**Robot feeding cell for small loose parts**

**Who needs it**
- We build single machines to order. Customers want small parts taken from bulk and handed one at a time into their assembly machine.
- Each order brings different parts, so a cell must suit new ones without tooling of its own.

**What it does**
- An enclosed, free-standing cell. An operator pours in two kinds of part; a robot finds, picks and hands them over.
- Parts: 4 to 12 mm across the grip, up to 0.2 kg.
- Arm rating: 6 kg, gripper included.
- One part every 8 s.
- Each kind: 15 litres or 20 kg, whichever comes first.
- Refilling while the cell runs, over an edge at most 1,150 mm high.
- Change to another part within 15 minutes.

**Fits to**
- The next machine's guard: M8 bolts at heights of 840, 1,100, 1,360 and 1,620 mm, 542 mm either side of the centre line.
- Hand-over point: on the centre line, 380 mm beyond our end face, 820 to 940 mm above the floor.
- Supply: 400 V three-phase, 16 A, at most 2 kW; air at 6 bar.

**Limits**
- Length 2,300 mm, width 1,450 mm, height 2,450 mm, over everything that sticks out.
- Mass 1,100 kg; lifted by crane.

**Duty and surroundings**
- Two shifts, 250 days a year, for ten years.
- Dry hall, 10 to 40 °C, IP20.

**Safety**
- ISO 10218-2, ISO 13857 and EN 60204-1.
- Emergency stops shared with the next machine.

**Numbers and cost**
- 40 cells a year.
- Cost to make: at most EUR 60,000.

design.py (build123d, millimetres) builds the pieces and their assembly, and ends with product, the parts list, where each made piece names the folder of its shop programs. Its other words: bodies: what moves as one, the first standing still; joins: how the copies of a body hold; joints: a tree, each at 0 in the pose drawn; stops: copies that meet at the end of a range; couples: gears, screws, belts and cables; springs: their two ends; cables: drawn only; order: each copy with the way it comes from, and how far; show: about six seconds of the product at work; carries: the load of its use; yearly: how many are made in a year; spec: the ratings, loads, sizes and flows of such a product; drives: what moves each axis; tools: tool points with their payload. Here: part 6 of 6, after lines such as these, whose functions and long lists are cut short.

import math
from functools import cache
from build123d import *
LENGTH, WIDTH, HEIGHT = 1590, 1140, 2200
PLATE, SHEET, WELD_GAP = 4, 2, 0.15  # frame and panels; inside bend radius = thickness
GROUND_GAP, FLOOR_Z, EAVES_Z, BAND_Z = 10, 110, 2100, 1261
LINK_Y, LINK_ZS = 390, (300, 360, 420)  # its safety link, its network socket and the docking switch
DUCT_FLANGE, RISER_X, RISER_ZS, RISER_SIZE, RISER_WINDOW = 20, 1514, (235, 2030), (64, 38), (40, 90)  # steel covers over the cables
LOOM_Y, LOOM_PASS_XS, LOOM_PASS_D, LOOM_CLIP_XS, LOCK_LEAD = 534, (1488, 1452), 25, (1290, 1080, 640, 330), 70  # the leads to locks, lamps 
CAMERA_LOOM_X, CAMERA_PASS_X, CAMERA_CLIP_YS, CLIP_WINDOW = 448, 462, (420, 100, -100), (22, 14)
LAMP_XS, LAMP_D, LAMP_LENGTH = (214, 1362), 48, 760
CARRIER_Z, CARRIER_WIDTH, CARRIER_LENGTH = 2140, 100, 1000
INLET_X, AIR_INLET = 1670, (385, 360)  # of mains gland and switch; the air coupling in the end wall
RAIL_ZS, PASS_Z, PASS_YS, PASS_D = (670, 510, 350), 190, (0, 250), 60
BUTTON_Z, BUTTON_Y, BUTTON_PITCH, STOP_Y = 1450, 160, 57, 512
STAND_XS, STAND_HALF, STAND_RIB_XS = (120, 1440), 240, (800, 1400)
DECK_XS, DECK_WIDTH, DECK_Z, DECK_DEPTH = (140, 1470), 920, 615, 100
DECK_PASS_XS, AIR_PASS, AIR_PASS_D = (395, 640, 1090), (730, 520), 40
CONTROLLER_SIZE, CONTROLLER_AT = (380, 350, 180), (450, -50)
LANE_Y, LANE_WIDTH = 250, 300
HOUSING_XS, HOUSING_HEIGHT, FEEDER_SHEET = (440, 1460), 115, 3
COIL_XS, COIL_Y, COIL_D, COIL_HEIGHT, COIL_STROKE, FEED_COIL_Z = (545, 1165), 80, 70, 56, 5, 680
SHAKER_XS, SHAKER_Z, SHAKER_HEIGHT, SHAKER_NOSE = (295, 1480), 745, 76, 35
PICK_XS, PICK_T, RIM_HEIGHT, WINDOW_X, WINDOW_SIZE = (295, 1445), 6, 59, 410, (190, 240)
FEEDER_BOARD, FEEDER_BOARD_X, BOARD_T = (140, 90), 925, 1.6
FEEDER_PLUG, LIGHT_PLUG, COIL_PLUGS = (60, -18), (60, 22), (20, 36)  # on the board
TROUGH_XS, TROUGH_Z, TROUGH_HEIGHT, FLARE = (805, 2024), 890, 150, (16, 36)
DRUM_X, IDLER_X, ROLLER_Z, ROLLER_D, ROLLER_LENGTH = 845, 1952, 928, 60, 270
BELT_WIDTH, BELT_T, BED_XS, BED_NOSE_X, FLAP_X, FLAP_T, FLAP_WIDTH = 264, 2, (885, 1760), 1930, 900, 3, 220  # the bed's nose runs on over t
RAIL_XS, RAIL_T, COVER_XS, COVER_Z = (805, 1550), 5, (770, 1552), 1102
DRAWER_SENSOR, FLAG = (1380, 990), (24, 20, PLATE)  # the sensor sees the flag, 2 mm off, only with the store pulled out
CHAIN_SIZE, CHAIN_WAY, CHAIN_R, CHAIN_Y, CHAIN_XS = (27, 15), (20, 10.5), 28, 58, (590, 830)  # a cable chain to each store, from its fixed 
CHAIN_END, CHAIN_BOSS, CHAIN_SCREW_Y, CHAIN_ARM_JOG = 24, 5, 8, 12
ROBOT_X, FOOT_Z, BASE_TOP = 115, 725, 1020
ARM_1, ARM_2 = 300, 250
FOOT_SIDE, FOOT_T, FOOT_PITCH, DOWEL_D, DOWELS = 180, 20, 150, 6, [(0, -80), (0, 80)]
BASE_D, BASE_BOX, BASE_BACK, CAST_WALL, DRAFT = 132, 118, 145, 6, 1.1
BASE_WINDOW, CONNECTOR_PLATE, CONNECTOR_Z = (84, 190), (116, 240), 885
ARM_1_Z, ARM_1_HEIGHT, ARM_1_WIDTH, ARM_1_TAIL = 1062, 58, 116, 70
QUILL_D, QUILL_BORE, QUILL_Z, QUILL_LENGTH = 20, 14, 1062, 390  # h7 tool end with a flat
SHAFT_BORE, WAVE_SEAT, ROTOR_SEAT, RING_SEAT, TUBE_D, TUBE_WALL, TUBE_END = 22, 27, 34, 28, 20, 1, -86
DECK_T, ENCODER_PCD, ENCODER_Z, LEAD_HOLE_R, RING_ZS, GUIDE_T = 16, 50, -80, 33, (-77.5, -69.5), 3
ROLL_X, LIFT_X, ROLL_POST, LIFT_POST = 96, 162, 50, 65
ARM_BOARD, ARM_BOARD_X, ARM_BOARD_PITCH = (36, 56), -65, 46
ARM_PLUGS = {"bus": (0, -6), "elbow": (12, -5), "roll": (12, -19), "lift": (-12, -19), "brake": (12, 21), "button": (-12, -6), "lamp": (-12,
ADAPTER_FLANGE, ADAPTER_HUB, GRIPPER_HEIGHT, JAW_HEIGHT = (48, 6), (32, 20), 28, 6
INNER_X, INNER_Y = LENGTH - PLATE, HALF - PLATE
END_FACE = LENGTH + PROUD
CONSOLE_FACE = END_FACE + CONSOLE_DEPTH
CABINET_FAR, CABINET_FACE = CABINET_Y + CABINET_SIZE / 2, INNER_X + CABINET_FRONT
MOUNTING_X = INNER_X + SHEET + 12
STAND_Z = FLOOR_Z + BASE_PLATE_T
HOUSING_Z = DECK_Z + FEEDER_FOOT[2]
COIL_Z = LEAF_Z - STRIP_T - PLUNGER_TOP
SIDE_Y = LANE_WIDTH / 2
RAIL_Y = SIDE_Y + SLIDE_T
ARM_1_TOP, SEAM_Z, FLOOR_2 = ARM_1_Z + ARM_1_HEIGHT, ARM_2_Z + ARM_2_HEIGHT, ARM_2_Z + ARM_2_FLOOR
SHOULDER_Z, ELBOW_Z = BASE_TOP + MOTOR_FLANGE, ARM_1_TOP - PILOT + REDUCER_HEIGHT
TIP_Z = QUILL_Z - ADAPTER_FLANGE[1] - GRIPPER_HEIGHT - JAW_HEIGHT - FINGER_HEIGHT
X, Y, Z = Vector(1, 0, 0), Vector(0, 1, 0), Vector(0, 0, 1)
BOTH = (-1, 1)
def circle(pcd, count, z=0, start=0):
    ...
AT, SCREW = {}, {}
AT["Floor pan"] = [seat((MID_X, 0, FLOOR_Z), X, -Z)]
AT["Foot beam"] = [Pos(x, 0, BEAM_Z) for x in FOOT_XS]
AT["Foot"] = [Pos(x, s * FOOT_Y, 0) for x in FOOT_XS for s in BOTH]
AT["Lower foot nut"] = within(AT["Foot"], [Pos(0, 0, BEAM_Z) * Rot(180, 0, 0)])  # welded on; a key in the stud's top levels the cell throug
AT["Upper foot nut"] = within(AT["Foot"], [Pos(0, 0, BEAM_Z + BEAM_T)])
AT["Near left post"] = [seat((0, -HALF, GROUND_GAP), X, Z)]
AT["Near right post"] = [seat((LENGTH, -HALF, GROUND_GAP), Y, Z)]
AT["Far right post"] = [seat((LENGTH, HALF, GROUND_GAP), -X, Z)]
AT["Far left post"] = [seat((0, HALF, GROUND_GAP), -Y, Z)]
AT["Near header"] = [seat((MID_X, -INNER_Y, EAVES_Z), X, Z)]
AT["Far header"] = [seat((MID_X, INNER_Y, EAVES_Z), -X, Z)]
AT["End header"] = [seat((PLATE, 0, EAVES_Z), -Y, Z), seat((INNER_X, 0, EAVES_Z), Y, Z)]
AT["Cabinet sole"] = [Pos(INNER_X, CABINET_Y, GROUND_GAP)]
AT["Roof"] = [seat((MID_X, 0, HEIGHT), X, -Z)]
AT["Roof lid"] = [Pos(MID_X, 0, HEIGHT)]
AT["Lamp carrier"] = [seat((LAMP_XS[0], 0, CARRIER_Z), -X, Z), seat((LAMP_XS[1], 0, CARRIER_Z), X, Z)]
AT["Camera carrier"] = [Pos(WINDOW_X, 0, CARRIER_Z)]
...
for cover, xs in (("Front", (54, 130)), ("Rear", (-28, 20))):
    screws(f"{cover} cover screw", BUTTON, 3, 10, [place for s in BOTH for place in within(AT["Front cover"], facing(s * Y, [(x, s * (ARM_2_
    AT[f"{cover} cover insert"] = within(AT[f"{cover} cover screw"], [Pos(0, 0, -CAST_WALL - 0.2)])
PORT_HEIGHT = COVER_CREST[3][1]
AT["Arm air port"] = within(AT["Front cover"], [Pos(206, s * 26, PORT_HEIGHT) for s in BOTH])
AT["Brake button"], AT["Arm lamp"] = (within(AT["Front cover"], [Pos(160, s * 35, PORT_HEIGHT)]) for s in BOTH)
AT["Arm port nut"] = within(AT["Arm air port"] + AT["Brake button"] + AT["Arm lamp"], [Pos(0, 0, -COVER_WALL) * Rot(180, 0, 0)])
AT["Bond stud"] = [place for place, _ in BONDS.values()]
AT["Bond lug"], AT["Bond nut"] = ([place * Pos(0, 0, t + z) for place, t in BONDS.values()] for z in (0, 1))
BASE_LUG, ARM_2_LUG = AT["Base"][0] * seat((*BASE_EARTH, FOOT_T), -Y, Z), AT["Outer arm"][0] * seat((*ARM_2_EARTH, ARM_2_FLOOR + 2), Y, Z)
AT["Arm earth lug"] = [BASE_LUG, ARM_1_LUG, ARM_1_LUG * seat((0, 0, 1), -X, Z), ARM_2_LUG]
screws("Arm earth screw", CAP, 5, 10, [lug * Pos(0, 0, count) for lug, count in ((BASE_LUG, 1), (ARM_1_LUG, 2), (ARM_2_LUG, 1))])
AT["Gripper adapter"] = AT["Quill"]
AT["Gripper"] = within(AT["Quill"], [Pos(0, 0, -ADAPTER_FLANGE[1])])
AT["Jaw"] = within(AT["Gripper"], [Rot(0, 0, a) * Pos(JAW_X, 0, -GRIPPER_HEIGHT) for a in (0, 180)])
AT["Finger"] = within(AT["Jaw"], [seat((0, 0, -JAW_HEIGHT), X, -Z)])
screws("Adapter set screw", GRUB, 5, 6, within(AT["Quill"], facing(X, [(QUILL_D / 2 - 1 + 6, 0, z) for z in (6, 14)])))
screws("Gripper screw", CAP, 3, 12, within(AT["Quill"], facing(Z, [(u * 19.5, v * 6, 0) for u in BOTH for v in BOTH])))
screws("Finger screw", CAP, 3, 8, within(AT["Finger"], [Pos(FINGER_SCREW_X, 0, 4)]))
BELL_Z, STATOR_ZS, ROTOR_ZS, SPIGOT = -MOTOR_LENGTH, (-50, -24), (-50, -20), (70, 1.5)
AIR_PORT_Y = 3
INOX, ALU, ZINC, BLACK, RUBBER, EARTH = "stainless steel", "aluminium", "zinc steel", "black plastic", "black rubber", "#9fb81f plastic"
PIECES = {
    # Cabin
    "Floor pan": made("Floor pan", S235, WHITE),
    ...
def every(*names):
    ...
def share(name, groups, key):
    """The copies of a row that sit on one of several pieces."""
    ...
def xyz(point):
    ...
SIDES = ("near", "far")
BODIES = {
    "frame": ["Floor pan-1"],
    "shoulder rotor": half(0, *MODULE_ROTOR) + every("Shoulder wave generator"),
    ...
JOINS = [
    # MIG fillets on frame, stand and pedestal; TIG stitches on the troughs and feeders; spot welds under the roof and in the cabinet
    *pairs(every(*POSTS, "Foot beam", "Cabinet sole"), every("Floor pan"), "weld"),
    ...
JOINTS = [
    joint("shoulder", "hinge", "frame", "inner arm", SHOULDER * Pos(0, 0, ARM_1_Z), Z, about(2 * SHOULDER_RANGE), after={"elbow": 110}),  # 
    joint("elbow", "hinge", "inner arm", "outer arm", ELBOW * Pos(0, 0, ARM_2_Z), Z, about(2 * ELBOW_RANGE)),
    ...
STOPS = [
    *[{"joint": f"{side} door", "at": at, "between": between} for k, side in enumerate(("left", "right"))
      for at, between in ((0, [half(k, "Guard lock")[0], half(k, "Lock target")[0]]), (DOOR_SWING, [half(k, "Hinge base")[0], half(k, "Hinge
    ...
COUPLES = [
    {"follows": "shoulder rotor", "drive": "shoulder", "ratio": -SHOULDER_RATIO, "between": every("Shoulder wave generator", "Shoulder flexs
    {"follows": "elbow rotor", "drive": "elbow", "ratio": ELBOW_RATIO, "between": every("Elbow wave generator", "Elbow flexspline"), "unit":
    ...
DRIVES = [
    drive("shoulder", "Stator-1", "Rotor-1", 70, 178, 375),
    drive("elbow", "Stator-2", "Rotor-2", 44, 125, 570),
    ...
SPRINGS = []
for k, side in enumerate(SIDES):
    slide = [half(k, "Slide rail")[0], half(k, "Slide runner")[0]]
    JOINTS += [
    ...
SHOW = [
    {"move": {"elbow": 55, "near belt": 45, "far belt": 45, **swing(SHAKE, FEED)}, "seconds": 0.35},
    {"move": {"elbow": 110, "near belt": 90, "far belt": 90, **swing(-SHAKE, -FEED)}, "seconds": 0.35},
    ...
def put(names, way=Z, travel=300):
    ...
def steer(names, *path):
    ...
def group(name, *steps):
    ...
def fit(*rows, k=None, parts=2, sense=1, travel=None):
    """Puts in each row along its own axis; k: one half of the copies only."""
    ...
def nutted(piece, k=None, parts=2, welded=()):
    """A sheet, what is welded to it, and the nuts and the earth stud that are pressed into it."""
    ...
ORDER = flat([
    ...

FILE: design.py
    [group(f"lamp carrier {k + 1}", nutted("Lamp carrier", k)) for k in (0, 1)], group("camera carrier", nutted("Camera carrier")),
    group("roof", nutted("Roof"), fit("Roof stud", sense=-1), [put(carrier, -Z, 120) for carrier in ("@lamp carrier 1", "@lamp carrier 2", "@camera carrier")],
          steer(every("Camera grommet") + share("Cable clip", CLIPS, "Camera carrier-1"), 20 * Z, -120 * X, -200 * Z),
          put(every("Lamp"), -Z, 60), fit("Lamp screw"), put(every("Camera"), -Z, 60), fit("Camera screw"), put(every("Lens"), -Z, 20)),
    put("@roof", Z, 200), [steer(copy, -25 * Z, -150 * v * Y, -60 * u * X, 100 * Z) for row in ("Roof washer", "Roof nut") for copy, (v, u) in zip(every(row), [(v, u) for v in BOTH for u in BOTH])],
    fit("Lifting plug"), put("Roof lid-1", Z, 20), fit("Lid screw"),
])


POWER, SIGNAL, NETWORK, AIR = "dark grey rubber", "light grey rubber", "green rubber", "#9cc3e6 plastic"
CORES = ("red plastic", "black plastic")
BEND, ROBOT_BEND = 4, 85  # in diameters; radius of the robot's two fixed cables


def cable(d, finish, *way, radius=None):
    """way: corners, and the name of a body where the cable passes on to it. Corners are rounded."""
    body, corners, through = "frame", [], []
    for item in way:
        if isinstance(item, str):
            body = item
        else:
            corners.append((body, Vector(item)))
    legs = [b[1] - a[1] for a, b in zip(corners, corners[1:])]
    for k, (body, point) in enumerate(corners):
        into, out = legs[max(k - 1, 0)], legs[min(k, len(legs) - 1)]
        room = min(into.length / (1 + (k > 1)), out.length / (1 + (k < len(legs) - 1)))
        back = min((radius or BEND * d) * math.tan(math.radians(into.get_angle(out) / 2)), room)
        for leg, step in ((into, -back), (out, back)):
            spot = point + leg.normalized() * step
            if not through or (spot - Vector(through[-1][1])).length > 0.5:
                through.append([body, xyz(spot), xyz(leg.normalized())])
    return {"d": d, "finish": finish, "through": through}


def on(frame, *points):
    return [(frame * Pos(point)).position for point in points]


def arm_line(angle, finish, start, *end):
    """One of six lines that run up the shoulder's tube, along the inner arm and up the elbow's; they twist in the tubes."""
    a, b, _ = circle(11, 1, start=angle)[0]
    level, rise = ARM_1_Z + 30 - a, end[0]
    return cable(4, finish, *on(SHOULDER, start, (start[0] + 45, *start[1:]), (a, b, start[2]), (a, b, SHOULDER_Z + TUBE_END - 30)),
                 "inner arm", *on(SHOULDER, (a, b, level), (ARM_1 + a, b, level)), "outer arm", *on(ELBOW, (a, b, rise), *end[1:]))


def floor_line(d, finish, start, slot, y, x, *end):
    """Along the floor, under the sill duct, to x."""
    return field(d, finish, start, 1, slot, INNER_X - 100, (INNER_X - 100, y, 160), (INNER_X - 190, y, FLOOR_Z + 6), (x, y, FLOOR_Z + 6), *end)


def board_lead(d, plug, rise, *way, finish=SIGNAL, aside=0):
    x, y = ARM_PLUGS[plug]
    return cable(d, finish, "outer arm", *on(ELBOW * Pos(0, aside, 0), (ARM_BOARD_X + x, y, ARM_BOARD_TOP), (ARM_BOARD_X + x, y, rise), *way))


def terminal(device, side, k=0, y=0, x=0):
    """A point on the top (1) or bottom (-1) of a device on a rail."""
    return AT[device][k].position + (20 + x, y, side * GEAR[device][3] / 2)


def jumper(d, finish, start, end, z, *via):
    return cable(d, finish, start, (start.X, start.Y, z), *via, (end.X, end.Y, via[-1][2] if via else z), end)


def field(d, finish, start, grommet, slot, *way, radius=None):
    """From the bottom of a device, through one of the places in a grommet of the cabinet, and on along the way."""
    y, z = PASS_YS[grommet] + slot[0], PASS_Z + slot[1]
    turn = INNER_X + 85 + slot[1]
    return cable(d, finish, start, (start.X, start.Y, 275), (turn, y, 275 - 20), (turn, y, z), (way[0], y, z), *way[1:], radius=radius)


def riser(d, finish, start, slot, z, *way):
    """Up the duct on the far right post to z."""
    x, y = RISER_X - 5 - slot[0], INNER_Y - RISER_SIZE[1] / 2 + slot[1]
    return field(d, finish, start, 1, slot, x, (x, y, PASS_Z + slot[1]), (x, y, z), *[(x, *p[1:]) if p[0] is None else p for p in way])


def loom(d, finish, start, slot, place, lane, x, *way):
    """Up the duct, through one of the six places in the far header's grommets, and along a lane of its clips to x."""
    u, v, _ = circle(8, 3)[place % 3]
    rise, y, z = (LOOM_PASS_XS[place // 3] + u, LOOM_Y + v), LOOM_Y + 7 * lane[0], LOOM_Z + 5.5 + 7 * lane[1]
    down = [(LOOM_CLIP_XS[0] + 110, y, LOOM_Z + 40), (LOOM_CLIP_XS[0] + 50, y, z), (x, y, z)] if x < LOOM_CLIP_XS[0] else [(x, y, LOOM_Z + 40)]
    return riser(d, finish, start, slot, RISER_ZS[1] + 10, (*rise, EAVES_Z - 20), (*rise, LOOM_Z + 40), *down, *way)


def chained(finish, start, slot, k, n, *end):
    """Up through the deck, along a store's cable chain, which rolls as the store slides, and up its arm. n: -1 or 1, the place in the chain."""
    s, x, low = BOTH[k], STORE_PASS + 9 * n, DECK_Z + CHAIN_SIZE[1] / 2
    y, arm, high, turn = s * (CHAIN_Y + 4 * n), (CHAIN_END_X + 4 * n, s * (LANE_Y - SIDE_Y - CHAIN_ARM_JOG - 8)), low + 2 * CHAIN_R, CHAIN_XS[0] - 50 + 5 * n
    return field(4, finish, start, 0, slot, x + 42, (x + 42, slot[0], 460), (x, slot[0], 540), (x, slot[0], DECK_Z + 45), (turn, slot[0], DECK_Z + 45), (turn, y, low), (CHAIN_XS[0], y, low),
                 f"{SIDES[k]} drawer", *[(u, y, z) for u, z in ((CHAIN_XS[1] + CHAIN_R, low), (CHAIN_XS[1] + CHAIN_R, high), (CHAIN_END_X - 45, high), (CHAIN_END_X - 45, high + 45))],
                 (*arm, high + 70), (*arm, TROUGH_Z - 45), *end, radius=CHAIN_R)


SOCKET_X, PORT_X = 18 - BASE_BACK, 14 - BASE_BACK
SOCKET_Z, PORT_Z = (AT[row][0].position.Z for row in ("Power socket", "Base air port"))
ARM_BOARD_TOP, ARM_PORT_Z = FLOOR_2 + LIFT_POST + BOARD_T, SEAM_Z + PORT_HEIGHT
ROLL_Z, LIFT_Z = (AT[row][0].position.Z for row in ("Roll motor", "Lift motor"))
ROBOT_PASS, STORE_PASS, FEEDER_PASS = DECK_PASS_XS
CONTROLLER_TOP, CONTROLLER_END = STAND_Z + CONTROLLER_SIZE[2], CONTROLLER_AT[0] + CONTROLLER_SIZE[0] / 2
VALVE, AIR_UNIT, MAIN_SWITCH, GLAND, LUG = (AT[row][0].position for row in ("Gripper valve", "Air unit", "Main switch", "Mains gland", "Earth lug"))
LUG_WAY, CAMERA_LOOM_Z = [(110, 0, 45), (50, 0, 3), (19, 0, 3)], CARRIER_Z + SHEET + 5.5
EARTH_IN = terminal("Earth terminal", -1)
DOOR_LOOP = (*[(CABINET_AXIS.X - u, CABINET_FAR - v, z) for u, v, z in ((25, 110, 150), (25, 70, 150), (25, 70, 400), (10, 20, 400))],  # slack, and a length that twists beside the hinges
             "cabinet door", *[(CABINET_AXIS.X + 5, CABINET_FAR - v, z) for v, z in ((25, 60), (90, 60), (90, 230))])

CABLES = [
    # Arm: shoulder motor, encoder and battery
    cable(4, POWER, *on(SHOULDER, (SOCKET_X, 20, SOCKET_Z - 8), (LEAD_HOLE_R, 20, SOCKET_Z - 8), (LEAD_HOLE_R, 0, PORT_Z), (LEAD_HOLE_R, 0, SHOULDER_Z + STATOR_ZS[0] - 5))),
    cable(3, SIGNAL, *on(SHOULDER, (SOCKET_X, -24, SOCKET_Z - 4), (0, -24, SOCKET_Z - 4), (0, -24, SHOULDER_Z + ENCODER_Z))),
    *[cable(1.5, core, *on(SHOULDER, (SOCKET_X, y, CONNECTOR_Z + 60), (SOCKET_X + 14, y, CONNECTOR_Z + 60), (SOCKET_X + 14, y, SOCKET_Z + 5), (SOCKET_X, y, SOCKET_Z + 5))) for y, core in zip((-24, -21), CORES)],
    # Arm: elbow, lift and roll motors, the bus to the arm board, two air tubes
    arm_line(0, POWER, (SOCKET_X, 14, SOCKET_Z - 2), 1266, (LEAD_HOLE_R, 0, 1266), (LEAD_HOLE_R, 0, ELBOW_Z - STATOR_ZS[0] + 5)),
    arm_line(60, POWER, (SOCKET_X, 26, SOCKET_Z + 1), 1284, (60, 42, 1284), (LIFT_X, 42, LIFT_Z + 46), (LIFT_X, 20, LIFT_Z + 46)),
    arm_line(-60, POWER, (SOCKET_X, 19, SOCKET_Z + 7), ROLL_Z + 92, (ROLL_X - 20, -5, ROLL_Z + 92)),
    arm_line(180, SIGNAL, (SOCKET_X, -15, SOCKET_Z), 1266, *[(ARM_BOARD_X, ARM_PLUGS["bus"][1], z) for z in (1266, ARM_BOARD_TOP)]),
    *[arm_line(s * 120, AIR, (PORT_X, s * 12, PORT_Z), 1304, (50, s * 26, 1304), (206, s * 26, 1304), (206, s * 26, ARM_PORT_Z - 16)) for s in BOTH],

    *[cable(4, AIR, "outer arm", *on(ELBOW, (206, s * 26, ARM_PORT_Z + 12), (206, s * 26, ARM_PORT_Z + 20)), *on(WRIST, (-44, s * 26, QUILL_Z + QUILL_LENGTH + 16)),
            "quill", *on(WRIST, (0, s * AIR_PORT_Y, QUILL_Z + QUILL_LENGTH + 16), (0, s * AIR_PORT_Y, QUILL_Z - ADAPTER_FLANGE[1] - 8))) for s in BOTH],
    # Arm board: three encoders, both brakes, their button and the lamp
    board_lead(2.5, "elbow", 1252, (-12, -20, 1252), (-12, -20, ELBOW_Z - ENCODER_Z)),
    board_lead(3, "roll", 1340, (0, -38, 1340), (ROLL_X - 8, -38, 1340), (ROLL_X - 8, -19, 1340)),
    board_lead(3, "lift", 1320, (0, -44, 1320), (LIFT_X - 12, -44, 1318), (LIFT_X - 12, -19, 1318)),
    board_lead(3, "brake", 1296, (0, 38, 1296), (LIFT_X - 10, 38, 1296), (LIFT_X - 10, 19.5, 1296)),
    board_lead(3, "brake", ROLL_Z + 119, (0, 12, ROLL_Z + 119), (ROLL_X - 19.5, 12, ROLL_Z + 119), aside=-3),
    *[board_lead(1.3, plug, 1328, (0, s * 48, 1328), (130, s * 48, 1308), (160, s * 35, 1308), (160, s * 35, ARM_PORT_Z - 20), finish=core, aside=pin)
      for s, plug in zip(BOTH, ("button", "lamp")) for pin, core in zip(BOTH, CORES)],
    # From the base's plugs to the controller, and the gripper's air
    *[cable(d, POWER, (ROBOT_X + BASE_BACK + 47, s * 20, SOCKET_Z), (ROBOT_PASS, s * 13, SOCKET_Z), (ROBOT_PASS, s * 13, CONTROLLER_TOP), radius=ROBOT_BEND) for s, d in zip(BOTH, (11, 8))],
    *[cable(4, AIR, (ROBOT_X + BASE_BACK + 14, s * 12, PORT_Z), (ROBOT_PASS + 18, s * 5, PORT_Z), (ROBOT_PASS + 18, s * 5, AIR_PASS[1] + 3 * s), (AIR_PASS[0] - 5 * s, s * 5, AIR_PASS[1] + 3 * s),
            (AIR_PASS[0] - 5 * s, VALVE.Y + 24, AIR_PASS[1] + 3 * s), (VALVE.X + 12 * s, VALVE.Y + 24, AIR_PASS[1] + 3 * s), VALVE + (12 * s, 24, 11)) for s in BOTH],
    cable(6, AIR, AIR_UNIT + (-48, 28, 0), AIR_UNIT + (-110, 28, 0), VALVE + (110, 24, 0), VALVE + (48, 24, 0)),
    cable(8, AIR, AIR_UNIT + (48, 28, 0), AIR_UNIT + (150, 28, 0), (INNER_X - 150, *AIR_INLET), (INNER_X - 20, *AIR_INLET)),
    # Cabinet: mains, earth and 24 V
    cable(12, POWER, (GLAND.X, GLAND.Y + 80, 0), GLAND + (0, 80, 0), GLAND + (0, -48, 0), MAIN_SWITCH + (0, -48, -11), radius=38),
    cable(4, EARTH, GLAND + (-4, -10, 0), (GLAND.X - 4, EARTH_IN.Y, GLAND.Z), EARTH_IN + (0, 0, -70), EARTH_IN),  # the fifth core, longer than the other four
    jumper(4, EARTH, terminal("Earth terminal", 1), terminal("Terminals", 1, y=85), 410),
    cable(8, POWER, MAIN_SWITCH + (0, -50, 0), MAIN_SWITCH + (0, -90, 0), MAIN_SWITCH + (0, -90, 126), terminal("Main breaker", 1) + (0, 0, 34), terminal("Main breaker", 1)),
    *[jumper(4, POWER, terminal("Main breaker", -1, x=12 * k), terminal("Branch breaker", -1, k, x=12 * k), 604) for k in (0, 1)],
    *[jumper(4, POWER, terminal(device, 1, k), terminal("Terminals", 1, y=y), 735, (MOUNTING_X + 110, lane, 735), (MOUNTING_X + 110, lane, 420))
      for device, k, y, lane in (("Branch breaker", 0, 10, 102), ("Contactor", 0, -93, 2), ("Contactor", 1, -100, -10))],
    jumper(4, POWER, terminal("Branch breaker", 1, 1, x=12), terminal("Power supply", 1, x=12), 754),
    jumper(4, POWER, terminal("Contactor", -1), terminal("Contactor", -1, 1), 608),
    jumper(5, POWER, terminal("Power supply", -1), terminal("Terminals", 1, y=-86), 586, (MOUNTING_X + 22, -192, 586), (MOUNTING_X + 22, -192, 424)),
    jumper(7, POWER, terminal("Main breaker", -1, x=26, y=20), terminal("Drive breaker", -1, x=26), 596, (MOUNTING_X + 110, 182, 596), (MOUNTING_X + 110, -108, 596)),
    jumper(7, POWER, terminal("Drive breaker", 1, x=26), terminal("Drive supply", 1, x=26), 761),
    jumper(8, POWER, terminal("Drive supply", -1, x=50), terminal("Terminals", 1, y=-78, x=20), 414),
    *[jumper(3, SIGNAL, terminal("Safety PLC", 1, y=-60 + 10 * k, x=14 + 8 * k), terminal("Contactor", -1, k, x=14 + 8 * k), 590) for k in (0, 1)],
    cable(8, SIGNAL, terminal("Safety PLC", -1), terminal("Terminals", 1, y=20)),
    *[jumper(3, POWER, terminal(device, side, k, x=x), terminal("Terminals", 1, y=y, x=x), z)
      for device, side, k, x, y, z in (("Vision PC", -1, 0, 8, -70, 436), ("Network switch", -1, 0, -8, -60, 436), ("Belt driver", 1, 0, 8, -50, 412), ("Belt driver", 1, 1, -8, -40, 412))],
    *[jumper(4, NETWORK, terminal(device, 1, x=x), terminal("Network switch", 1, x=x), 588) for device, x in (("Vision PC", 30), ("Safety PLC", 24))],
    cable(4, EARTH, terminal("Terminals", -1, y=-100), terminal("Terminals", -1, y=-100) + (0, 0, -25), LUG + (3, 38, 0), LUG + (3, 19, 0)),

    *[cable(4, EARTH, start, (start.X, start.Y, 280), *loop, *on(AT["Bond lug"][k], *LUG_WAY)) for k, loop in enumerate(((), DOOR_LOOP)) for start in [terminal("Terminals", -1, y=26 + 40 * k, x=14)]],
    field(4, EARTH, terminal("Terminals", -1, y=-94, x=14), 0, (-9, -21), 1500, (1500, 385, 150), *on(AT["Bond lug"][2], (50, 0, 8), (19, 0, 3))),
    field(4, EARTH, terminal("Terminals", -1, y=-88, x=14), 0, (9, -21), 1480, (1480, STAND_HALF + 3, 200), *on(AT["Bond lug"][3], (19, 0, 3))),
    cable(2.5, EARTH, *on(SHOULDER, (SOCKET_X, 27, SOCKET_Z + 6), (SOCKET_X + 10, 27, SOCKET_Z + 6), (SOCKET_X + 10, 28, PORT_Z - 6)), *on(AT["Bond lug"][4], (30, 0, 3), (19, 0, 3))),
    # Earth of the arm: to the base from the controller, and on from the plug through the middle of both tubes
    cable(4, EARTH, *[(ROBOT_PASS - 18, 0, z) for z in (CONTROLLER_TOP, DECK_Z + 35)], *on(BASE_LUG, (60, 0, DECK_Z + 35 - FOOT_Z - FOOT_T), *LUG_WAY[1:])),
    cable(2.5, EARTH, *on(SHOULDER, (SOCKET_X, 12, SOCKET_Z + 7), (0, 0, SOCKET_Z + 7), (0, 0, SHOULDER_Z + TUBE_END - 30)), "inner arm", *on(SHOULDER, (0, 0, ARM_1_Z + 30), (70, 0, ARM_1_Z + 30)),
          *on(AT["Arm earth lug"][1], *LUG_WAY[1:])),
    cable(2.5, EARTH, "inner arm", *on(AT["Arm earth lug"][2], *LUG_WAY[:0:-1]), *on(SHOULDER, (ARM_1 - 60, 0, ARM_1_Z + 30), (ARM_1, 0, ARM_1_Z + 30)),
          "outer arm", *on(ELBOW, (0, 0, 1256), (-66, 40, 1256)), *on(ARM_2_LUG, (40, -16, 3), (19, 0, 3))),
    # Link to the next machine, and the locks on the floor
    *[floor_line(d, finish, start, slot, y, x, (x, LINK_Y, z), (PLATE + neck, LINK_Y, z)) for d, finish, start, slot, y, x, z, neck in (
        (8, SIGNAL, terminal("Terminals", -1, y=40), (0, -20), 485, 90, LINK_ZS[0], 20),
        (6, NETWORK, terminal("Network switch", -1, x=-4), (-10, -20), 493, 105, LINK_ZS[1], 20),
        (5, SIGNAL, terminal("Terminals", -1, y=18), (10, -20), 500, 120, LINK_ZS[2], 50))],
    *[floor_line(5, SIGNAL, terminal("Terminals", -1, y=92 + 7 * k), (20, -10 * k), 506 + 6 * k, LOCK_LEAD_XS[k], lock.position + (60, -12, 17), lock.position + (40, -12, 17))
      for k, lock in enumerate(AT["Guard lock"][1::2])],
    # Controller and valves
    field(9, POWER, terminal("Terminals", -1, y=-20), 0, (0, -13), CONTROLLER_END),
    field(6, SIGNAL, terminal("Terminals", -1, y=-10), 0, (0, 0), CONTROLLER_END),
    field(5, NETWORK, terminal("Network switch", -1, y=-15, x=12), 0, (0, 11), CONTROLLER_END),
    *[field(4, SIGNAL, terminal("Terminals", -1, y=10 * k), 0, (10 * k - 5, 20), AIR_PASS[0], (AIR_PASS[0], 60, AIR_PASS[1] - 10), (AIR_PASS[0], block.Y + 70, AIR_PASS[1] - 10),
            block + (-30, 70 + 10 * k, 0), block + (-30, depth, 0)) for k, (block, depth) in enumerate(((VALVE, 40), (AIR_UNIT, 56)))],
    # Console, guard locks, lamps and cameras
    *[riser(d, finish, terminal("Network switch" if finish == NETWORK else "Terminals", -1, y=y, x=12 * (finish == NETWORK)), (u, -10), CONSOLE_PASS[2] + v, (None, CONSOLE_PASS[1] - u, CONSOLE_PASS[2] + v), *end)
      for d, finish, y, u, v, end in (
          (6, POWER, 30, -10, 10, [(CONSOLE_FACE - 60, CONSOLE_PASS[1] + 10, CONSOLE_PASS[2] + 10)]),
          (6, NETWORK, -5, 0, 10, [(CONSOLE_FACE - 60, CONSOLE_PASS[1], CONSOLE_PASS[2] + 10)]),
          (6, SIGNAL, 50, 10, -8, [(END_FACE + 40, CONSOLE_PASS[1] - 10, CONSOLE_PASS[2] - 8), (END_FACE + 40, CONSOLE_PASS[1] - 10, BUTTON_Z), (END_FACE + 40, STOP_Y, BUTTON_Z), (CONSOLE_FACE - 48, STOP_Y, BUTTON_Z)]),
          (5, SIGNAL, 106, -20, -8, [(END_FACE + 25, CONSOLE_PASS[1] + 20, CONSOLE_PASS[2] - 8), (END_FACE + 25, CONSOLE_PASS[1] + 20, BUTTON_Z + 5), (END_FACE + 25, BUTTON_Y, BUTTON_Z + 5), (CONSOLE_FACE - 40, BUTTON_Y, BUTTON_Z + 5)]))],
    *[cable(3, SIGNAL, (CONSOLE_FACE - 40, a + 5, BUTTON_Z - 5), (CONSOLE_FACE - 60, a + 5, BUTTON_Z - 5), (CONSOLE_FACE - 60, b - 5, BUTTON_Z - 5), (CONSOLE_FACE - (48 if b == STOP_Y else 40), b - 5, BUTTON_Z - 5))
      for ys in [[button.position.Y for button in AT["Button"]] + [STOP_Y]] for a, b in zip(ys, ys[1:])],
    *[loom(5, SIGNAL, terminal("Terminals", -1, y=60 + 8 * k), (10 * k - 10, 10), k, (1 - k, 1 - k), x + 80, (x + 40, LOOM_Y, LOOM_Z + 35), (x, LOOM_Y, LOOM_Z + 35), (x, LOOM_Y, EAVES_Z - 17), (x - 30, LOOM_Y, EAVES_Z - 17))
      for k, x in enumerate(LOCK_LEAD_XS)],
    *[loom(5, POWER, terminal("Terminals", -1, y=76 + 8 * k), (10, 10 * k), 4 + k, (1 - 3 * k, k), x, (x, LOOM_Y - 70, CARRIER_Z - 25), (x, LAMP_LENGTH / 2, CARRIER_Z - 25)) for k, x in enumerate(LAMP_XS)],
    *[loom(6, NETWORK, terminal("Network switch", -1, y=5 + 10 * k, x=12), (10 * k - 10, 0), 2 + k, (-1, k), x + 130, (x + 50, LOOM_Y, CAMERA_LOOM_Z), (x, LOOM_Y, CAMERA_LOOM_Z), (x, y + 100, CAMERA_LOOM_Z),
           (CAMERA_PASS_X, y + 50, CARRIER_Z + 32), (CAMERA_PASS_X, y, CARRIER_Z + 32), (CAMERA_PASS_X, y, CARRIER_Z - 35), (WINDOW_X + 22, y, CARRIER_Z - 35))
      for k, s in enumerate(BOTH) for x, y in [(CAMERA_LOOM_X + 4 * s, s * LANE_Y)]],
]
for k, s in enumerate(BOTH):
    lane, aisle, outside, side = s * LANE_Y, s * (LANE_Y - SIDE_Y), s * (LANE_Y + SIDE_Y), SIDES[k]
    board = AT["Feeder board"][k].position + (0, 0, BOARD_T)
    plug, light, socket = board + FEEDER_PLUG, board + LIGHT_PLUG, AT["Feeder socket"][k].position
    CABLES += [
        # Feeder: supply and bus, under the housing to the plug on its outer side and on to the board; five coils; the backlight
        field(6, POWER, terminal("Terminals", -1, y=-80 + 10 * k), 0, (s * 11, 0), FEEDER_PASS,
              *[(FEEDER_PASS, s * y, DECK_Z + z) for y, z in ((11, 30), (50, 30), (80, 3.5), (abs(socket.Y) + 70, 3.5))], socket + (0, s * 70, 0), socket + (0, s * 20, 0)),
        cable(6, POWER, socket + (0, -s * 11, 0), (socket.X, plug.Y, socket.Z), (plug.X, plug.Y, socket.Z), plug),
        *[cable(3, POWER, pin, (pin.X, pin.Y, COIL_Z + 30), f"{side} carriage", *on(coil, (-u * 170, 0, 30), (-u * COIL_D / 2, 0, 30)))
          for (u, v), coil in zip([(u, v) for u in BOTH for v in BOTH], AT["Voice coil"][4 * k :]) for pin in [board + (u * COIL_PLUGS[0], v * COIL_PLUGS[1], 0)]],
        cable(3, POWER, *[board + (x, y, z) for x, y, z in ((0, COIL_PLUGS[1], 0), (0, COIL_PLUGS[1], 40), (88, 0, 40))], *[(x, lane, HOUSING_Z + FEEDER_SHEET + 2) for x in (board.X + 88, FEED_COIL_X - 24)],
              (FEED_COIL_X - 24, lane, FEED_COIL_Z - COIL_D / 2)),
        cable(6, "white rubber", light, (light.X, light.Y, HOUSING_PASS[1]), (FEEDER_PASS, lane + s * 40, HOUSING_PASS[1]), (FEEDER_PASS, outside + s * 36, HOUSING_PASS[1]),
              (FEEDER_PASS + 70, outside + s * 26, 745), (FEEDER_PASS + 70, outside + s * 36, 853), (FEEDER_PASS - 30, outside + s * 36, 853), (FEEDER_PASS - 30, outside + s * 44, 770),
              f"{side} shaker", (SHAKER_PASS[0], outside + s * 44, SHAKER_PASS[1]), (SHAKER_PASS[0], lane, SHAKER_PASS[1]), (WINDOW_X + 300, lane + 40, SHAKER_Z + 10), (WINDOW_X + WINDOW_SIZE[0] / 2, lane + 40, SHAKER_Z + 10), radius=45),
        # Store: drum motor, level sensor and drawer sensor
        chained(POWER, terminal("Belt driver", -1, k), (s * 20, 0), k, 1, (DRUM_X, aisle - s * 14, TROUGH_Z - 15), (DRUM_X, aisle - s * 14, ROLLER_Z), (DRUM_X, aisle + s * SHEET, ROLLER_Z)),
        chained(SIGNAL, terminal("Terminals", -1, y=-60 + 8 * k), (s * 13, -11), k, -1, (TROUGH_XS[0] - 15, aisle - s * 14, TROUGH_Z - 15),
                (TROUGH_XS[0] - 15, aisle - s * 14, TROUGH_Z + TROUGH_HEIGHT + 8), (TROUGH_XS[0] - 15, lane, TROUGH_Z + TROUGH_HEIGHT + 8), (FLAP_X + 12, lane, TROUGH_Z + TROUGH_HEIGHT + 8)),
        field(4, SIGNAL, terminal("Terminals", -1, y=-44 + 8 * k), 0, (s * 12, 11), FEEDER_PASS + 14, (FEEDER_PASS + 14, s * 12, DECK_Z + 25), (DRAWER_SENSOR[0], s * 20, DECK_Z + 25),
              (DRAWER_SENSOR[0], s * 20, DRAWER_SENSOR[1]), (DRAWER_SENSOR[0], s * (LANE_Y - RAIL_Y - RAIL_T - 24), DRAWER_SENSOR[1])),
    ]

product = {
    "name": "Robot feeding cell with two belt stores",
    "yearly": 40,
    "pieces": PIECES,
    "bodies": BODIES,
    "joins": JOINS,
    "joints": JOINTS,
    "stops": STOPS,
    "couples": COUPLES,
    "drives": DRIVES,
    "springs": SPRINGS,
    "tools": [{"on": "Quill-1", "at": xyz(WRIST * Pos(0, 0, TIP_Z)), "payload_kg": 6}],  # the arm's rating; this gripper takes parts of 4 to 12 mm and 0.2 kg
    # 400 V 16 A, 5 x 2.5 mm2: gland; phases and neutral go on to the main switch, the residual-current breaker, two C10 branches and a three-pole C6.
    # The protective earth goes unswitched from the gland to the earth terminal, and 4 mm2 from there to the terminal strip's earth ways.
    # Earth, 4 mm2 from the terminal strip: a stud each on mounting plate, cabinet, cabinet door, frame and stand. The arm's base has a lead from the controller; 1.5 mm2 from the 18-pin plug
    #   go to the connector plate and on to a lug in each link. Motor housings, plates and posts bear on bare faces. Console, doors, stores and feeders have 24 V only.
    # 230 V 10 A, 3 x 1.5 mm2: first branch, terminal strip, controller (6.5 A). Its four servo stages feed the 200 V motors through the 18-pin plug:
    #   shoulder and elbow 2.8 A, 8.4 A peak, on 4 x 0.75 mm2; lift and roll 0.9 A, 2.8 A peak, on 4 x 0.5 mm2. Inside the arm each line is thin-wall 600 V ETFE cores (1.45 mm; the bus 7 of 1.0)
    #   twisted in a braid with no sheath, 4 mm across; with air and earth they fill a third of the tubes.
    # 5 V 0.6 A and 24 V 1 A from the controller, through the 24-pin plug: shoulder encoder, battery, and the arm board with three encoders, lift and roll brakes (0.3 A each), release button and lamp.
    # Controls, 24 V 20 A from the supply on the second branch, fused on the terminal strip: PLC 0.5 A, vision PC 1.7 A, panel PC 1.9 A, switch with both cameras 0.8 A, lamps 1.5 A,
    #   four guard locks 1.2 A, contactor coils 0.5 A, valves, sensors and docking switch 0.4 A. In all 8.5 A.
    # Drives, 24 V 40 A from the three-phase supply, fused on the terminal strip, each on its own pole of both contactors in series: two belt drivers (1.7 A, 5 A peak; drum motors)
    #   and two feeder boards (3.9 A mean, 8 A crest; five H-bridges, backlight 0.5 A). In all 11 A, and 26 A with all peaks together.
    #   Each feeder has a plug-in 6.3 A slow fuse on the strip, which goes before the 10 A one on its board.
    # The cabinet loses 125 W through 1.5 m2 of wall: 15 K. Ethernet joins cameras, vision PC, PLC, panel PC, controller and the next machine.
    # Safety PLC: reads both channels of the stop button, of each guard lock, of the docking switch and, on the link socket, of the next machine's guard and emergency stop; it passes its own stop
    #   to that machine on two channels, with ready, request and part-placed. It also reads the four buttons and the level, drawer and pressure sensors; drives both contactor coils, the dump valve
    #   and the gripper valve; and commands feeders and belts over RS-485.
    # Either stop button, an open door or guard, a cell that is undocked or unplugged, or a store pushed in drops both contactors and starts the controller's SS1: the arm brakes on its path
    #   (shoulder: 5.4 kg m2 from 375 degrees/s at 178 N m, 0.2 s and 37 degrees); after 0.5 s torque is off, both brakes close and the air is dumped. The locks hold until then. If the mains
    #   fails, the dynamic brakes short all four motors. The controller stays alive in a stop, so the brake button still frees the quill.
    # Safe limits (ISO 10218-2; PL d, locked by password and checksum): the controller's safety board reads both channels of all four encoders, apart from the program. It holds
    #   shoulder and elbow to their ranges, and holds elbow, nose, quill and gripper in a zone that lies ZONE_MARGIN inside posts, panels, panes and doors and goes on through the hand-over
    #   opening. Toward each limit it allows only the speed from which the arm can still stop there. A wrong point or jog gives SS1 before anything is touched; the stop pins are the last resort.
    # Air 6 bar: coupling and lockable hand valve in the end wall, air unit, 5/2 valve, two 4 mm tubes through base, both hollow joints and the quill. The controller's fan is its own.
    "cables": CABLES,
    "order": ORDER,
    "show": SHOW,
    "carries": [{"on": [f"Belt bed-{k}"], "newtons": 250} for k in (1, 2)] + [{"on": ["Tray-1"], "newtons": 20}],
    "spec": {"grams": 850000, "size": [None, None, HEIGHT], "volts": 400, "watts": 2000, "ip": 20},
}
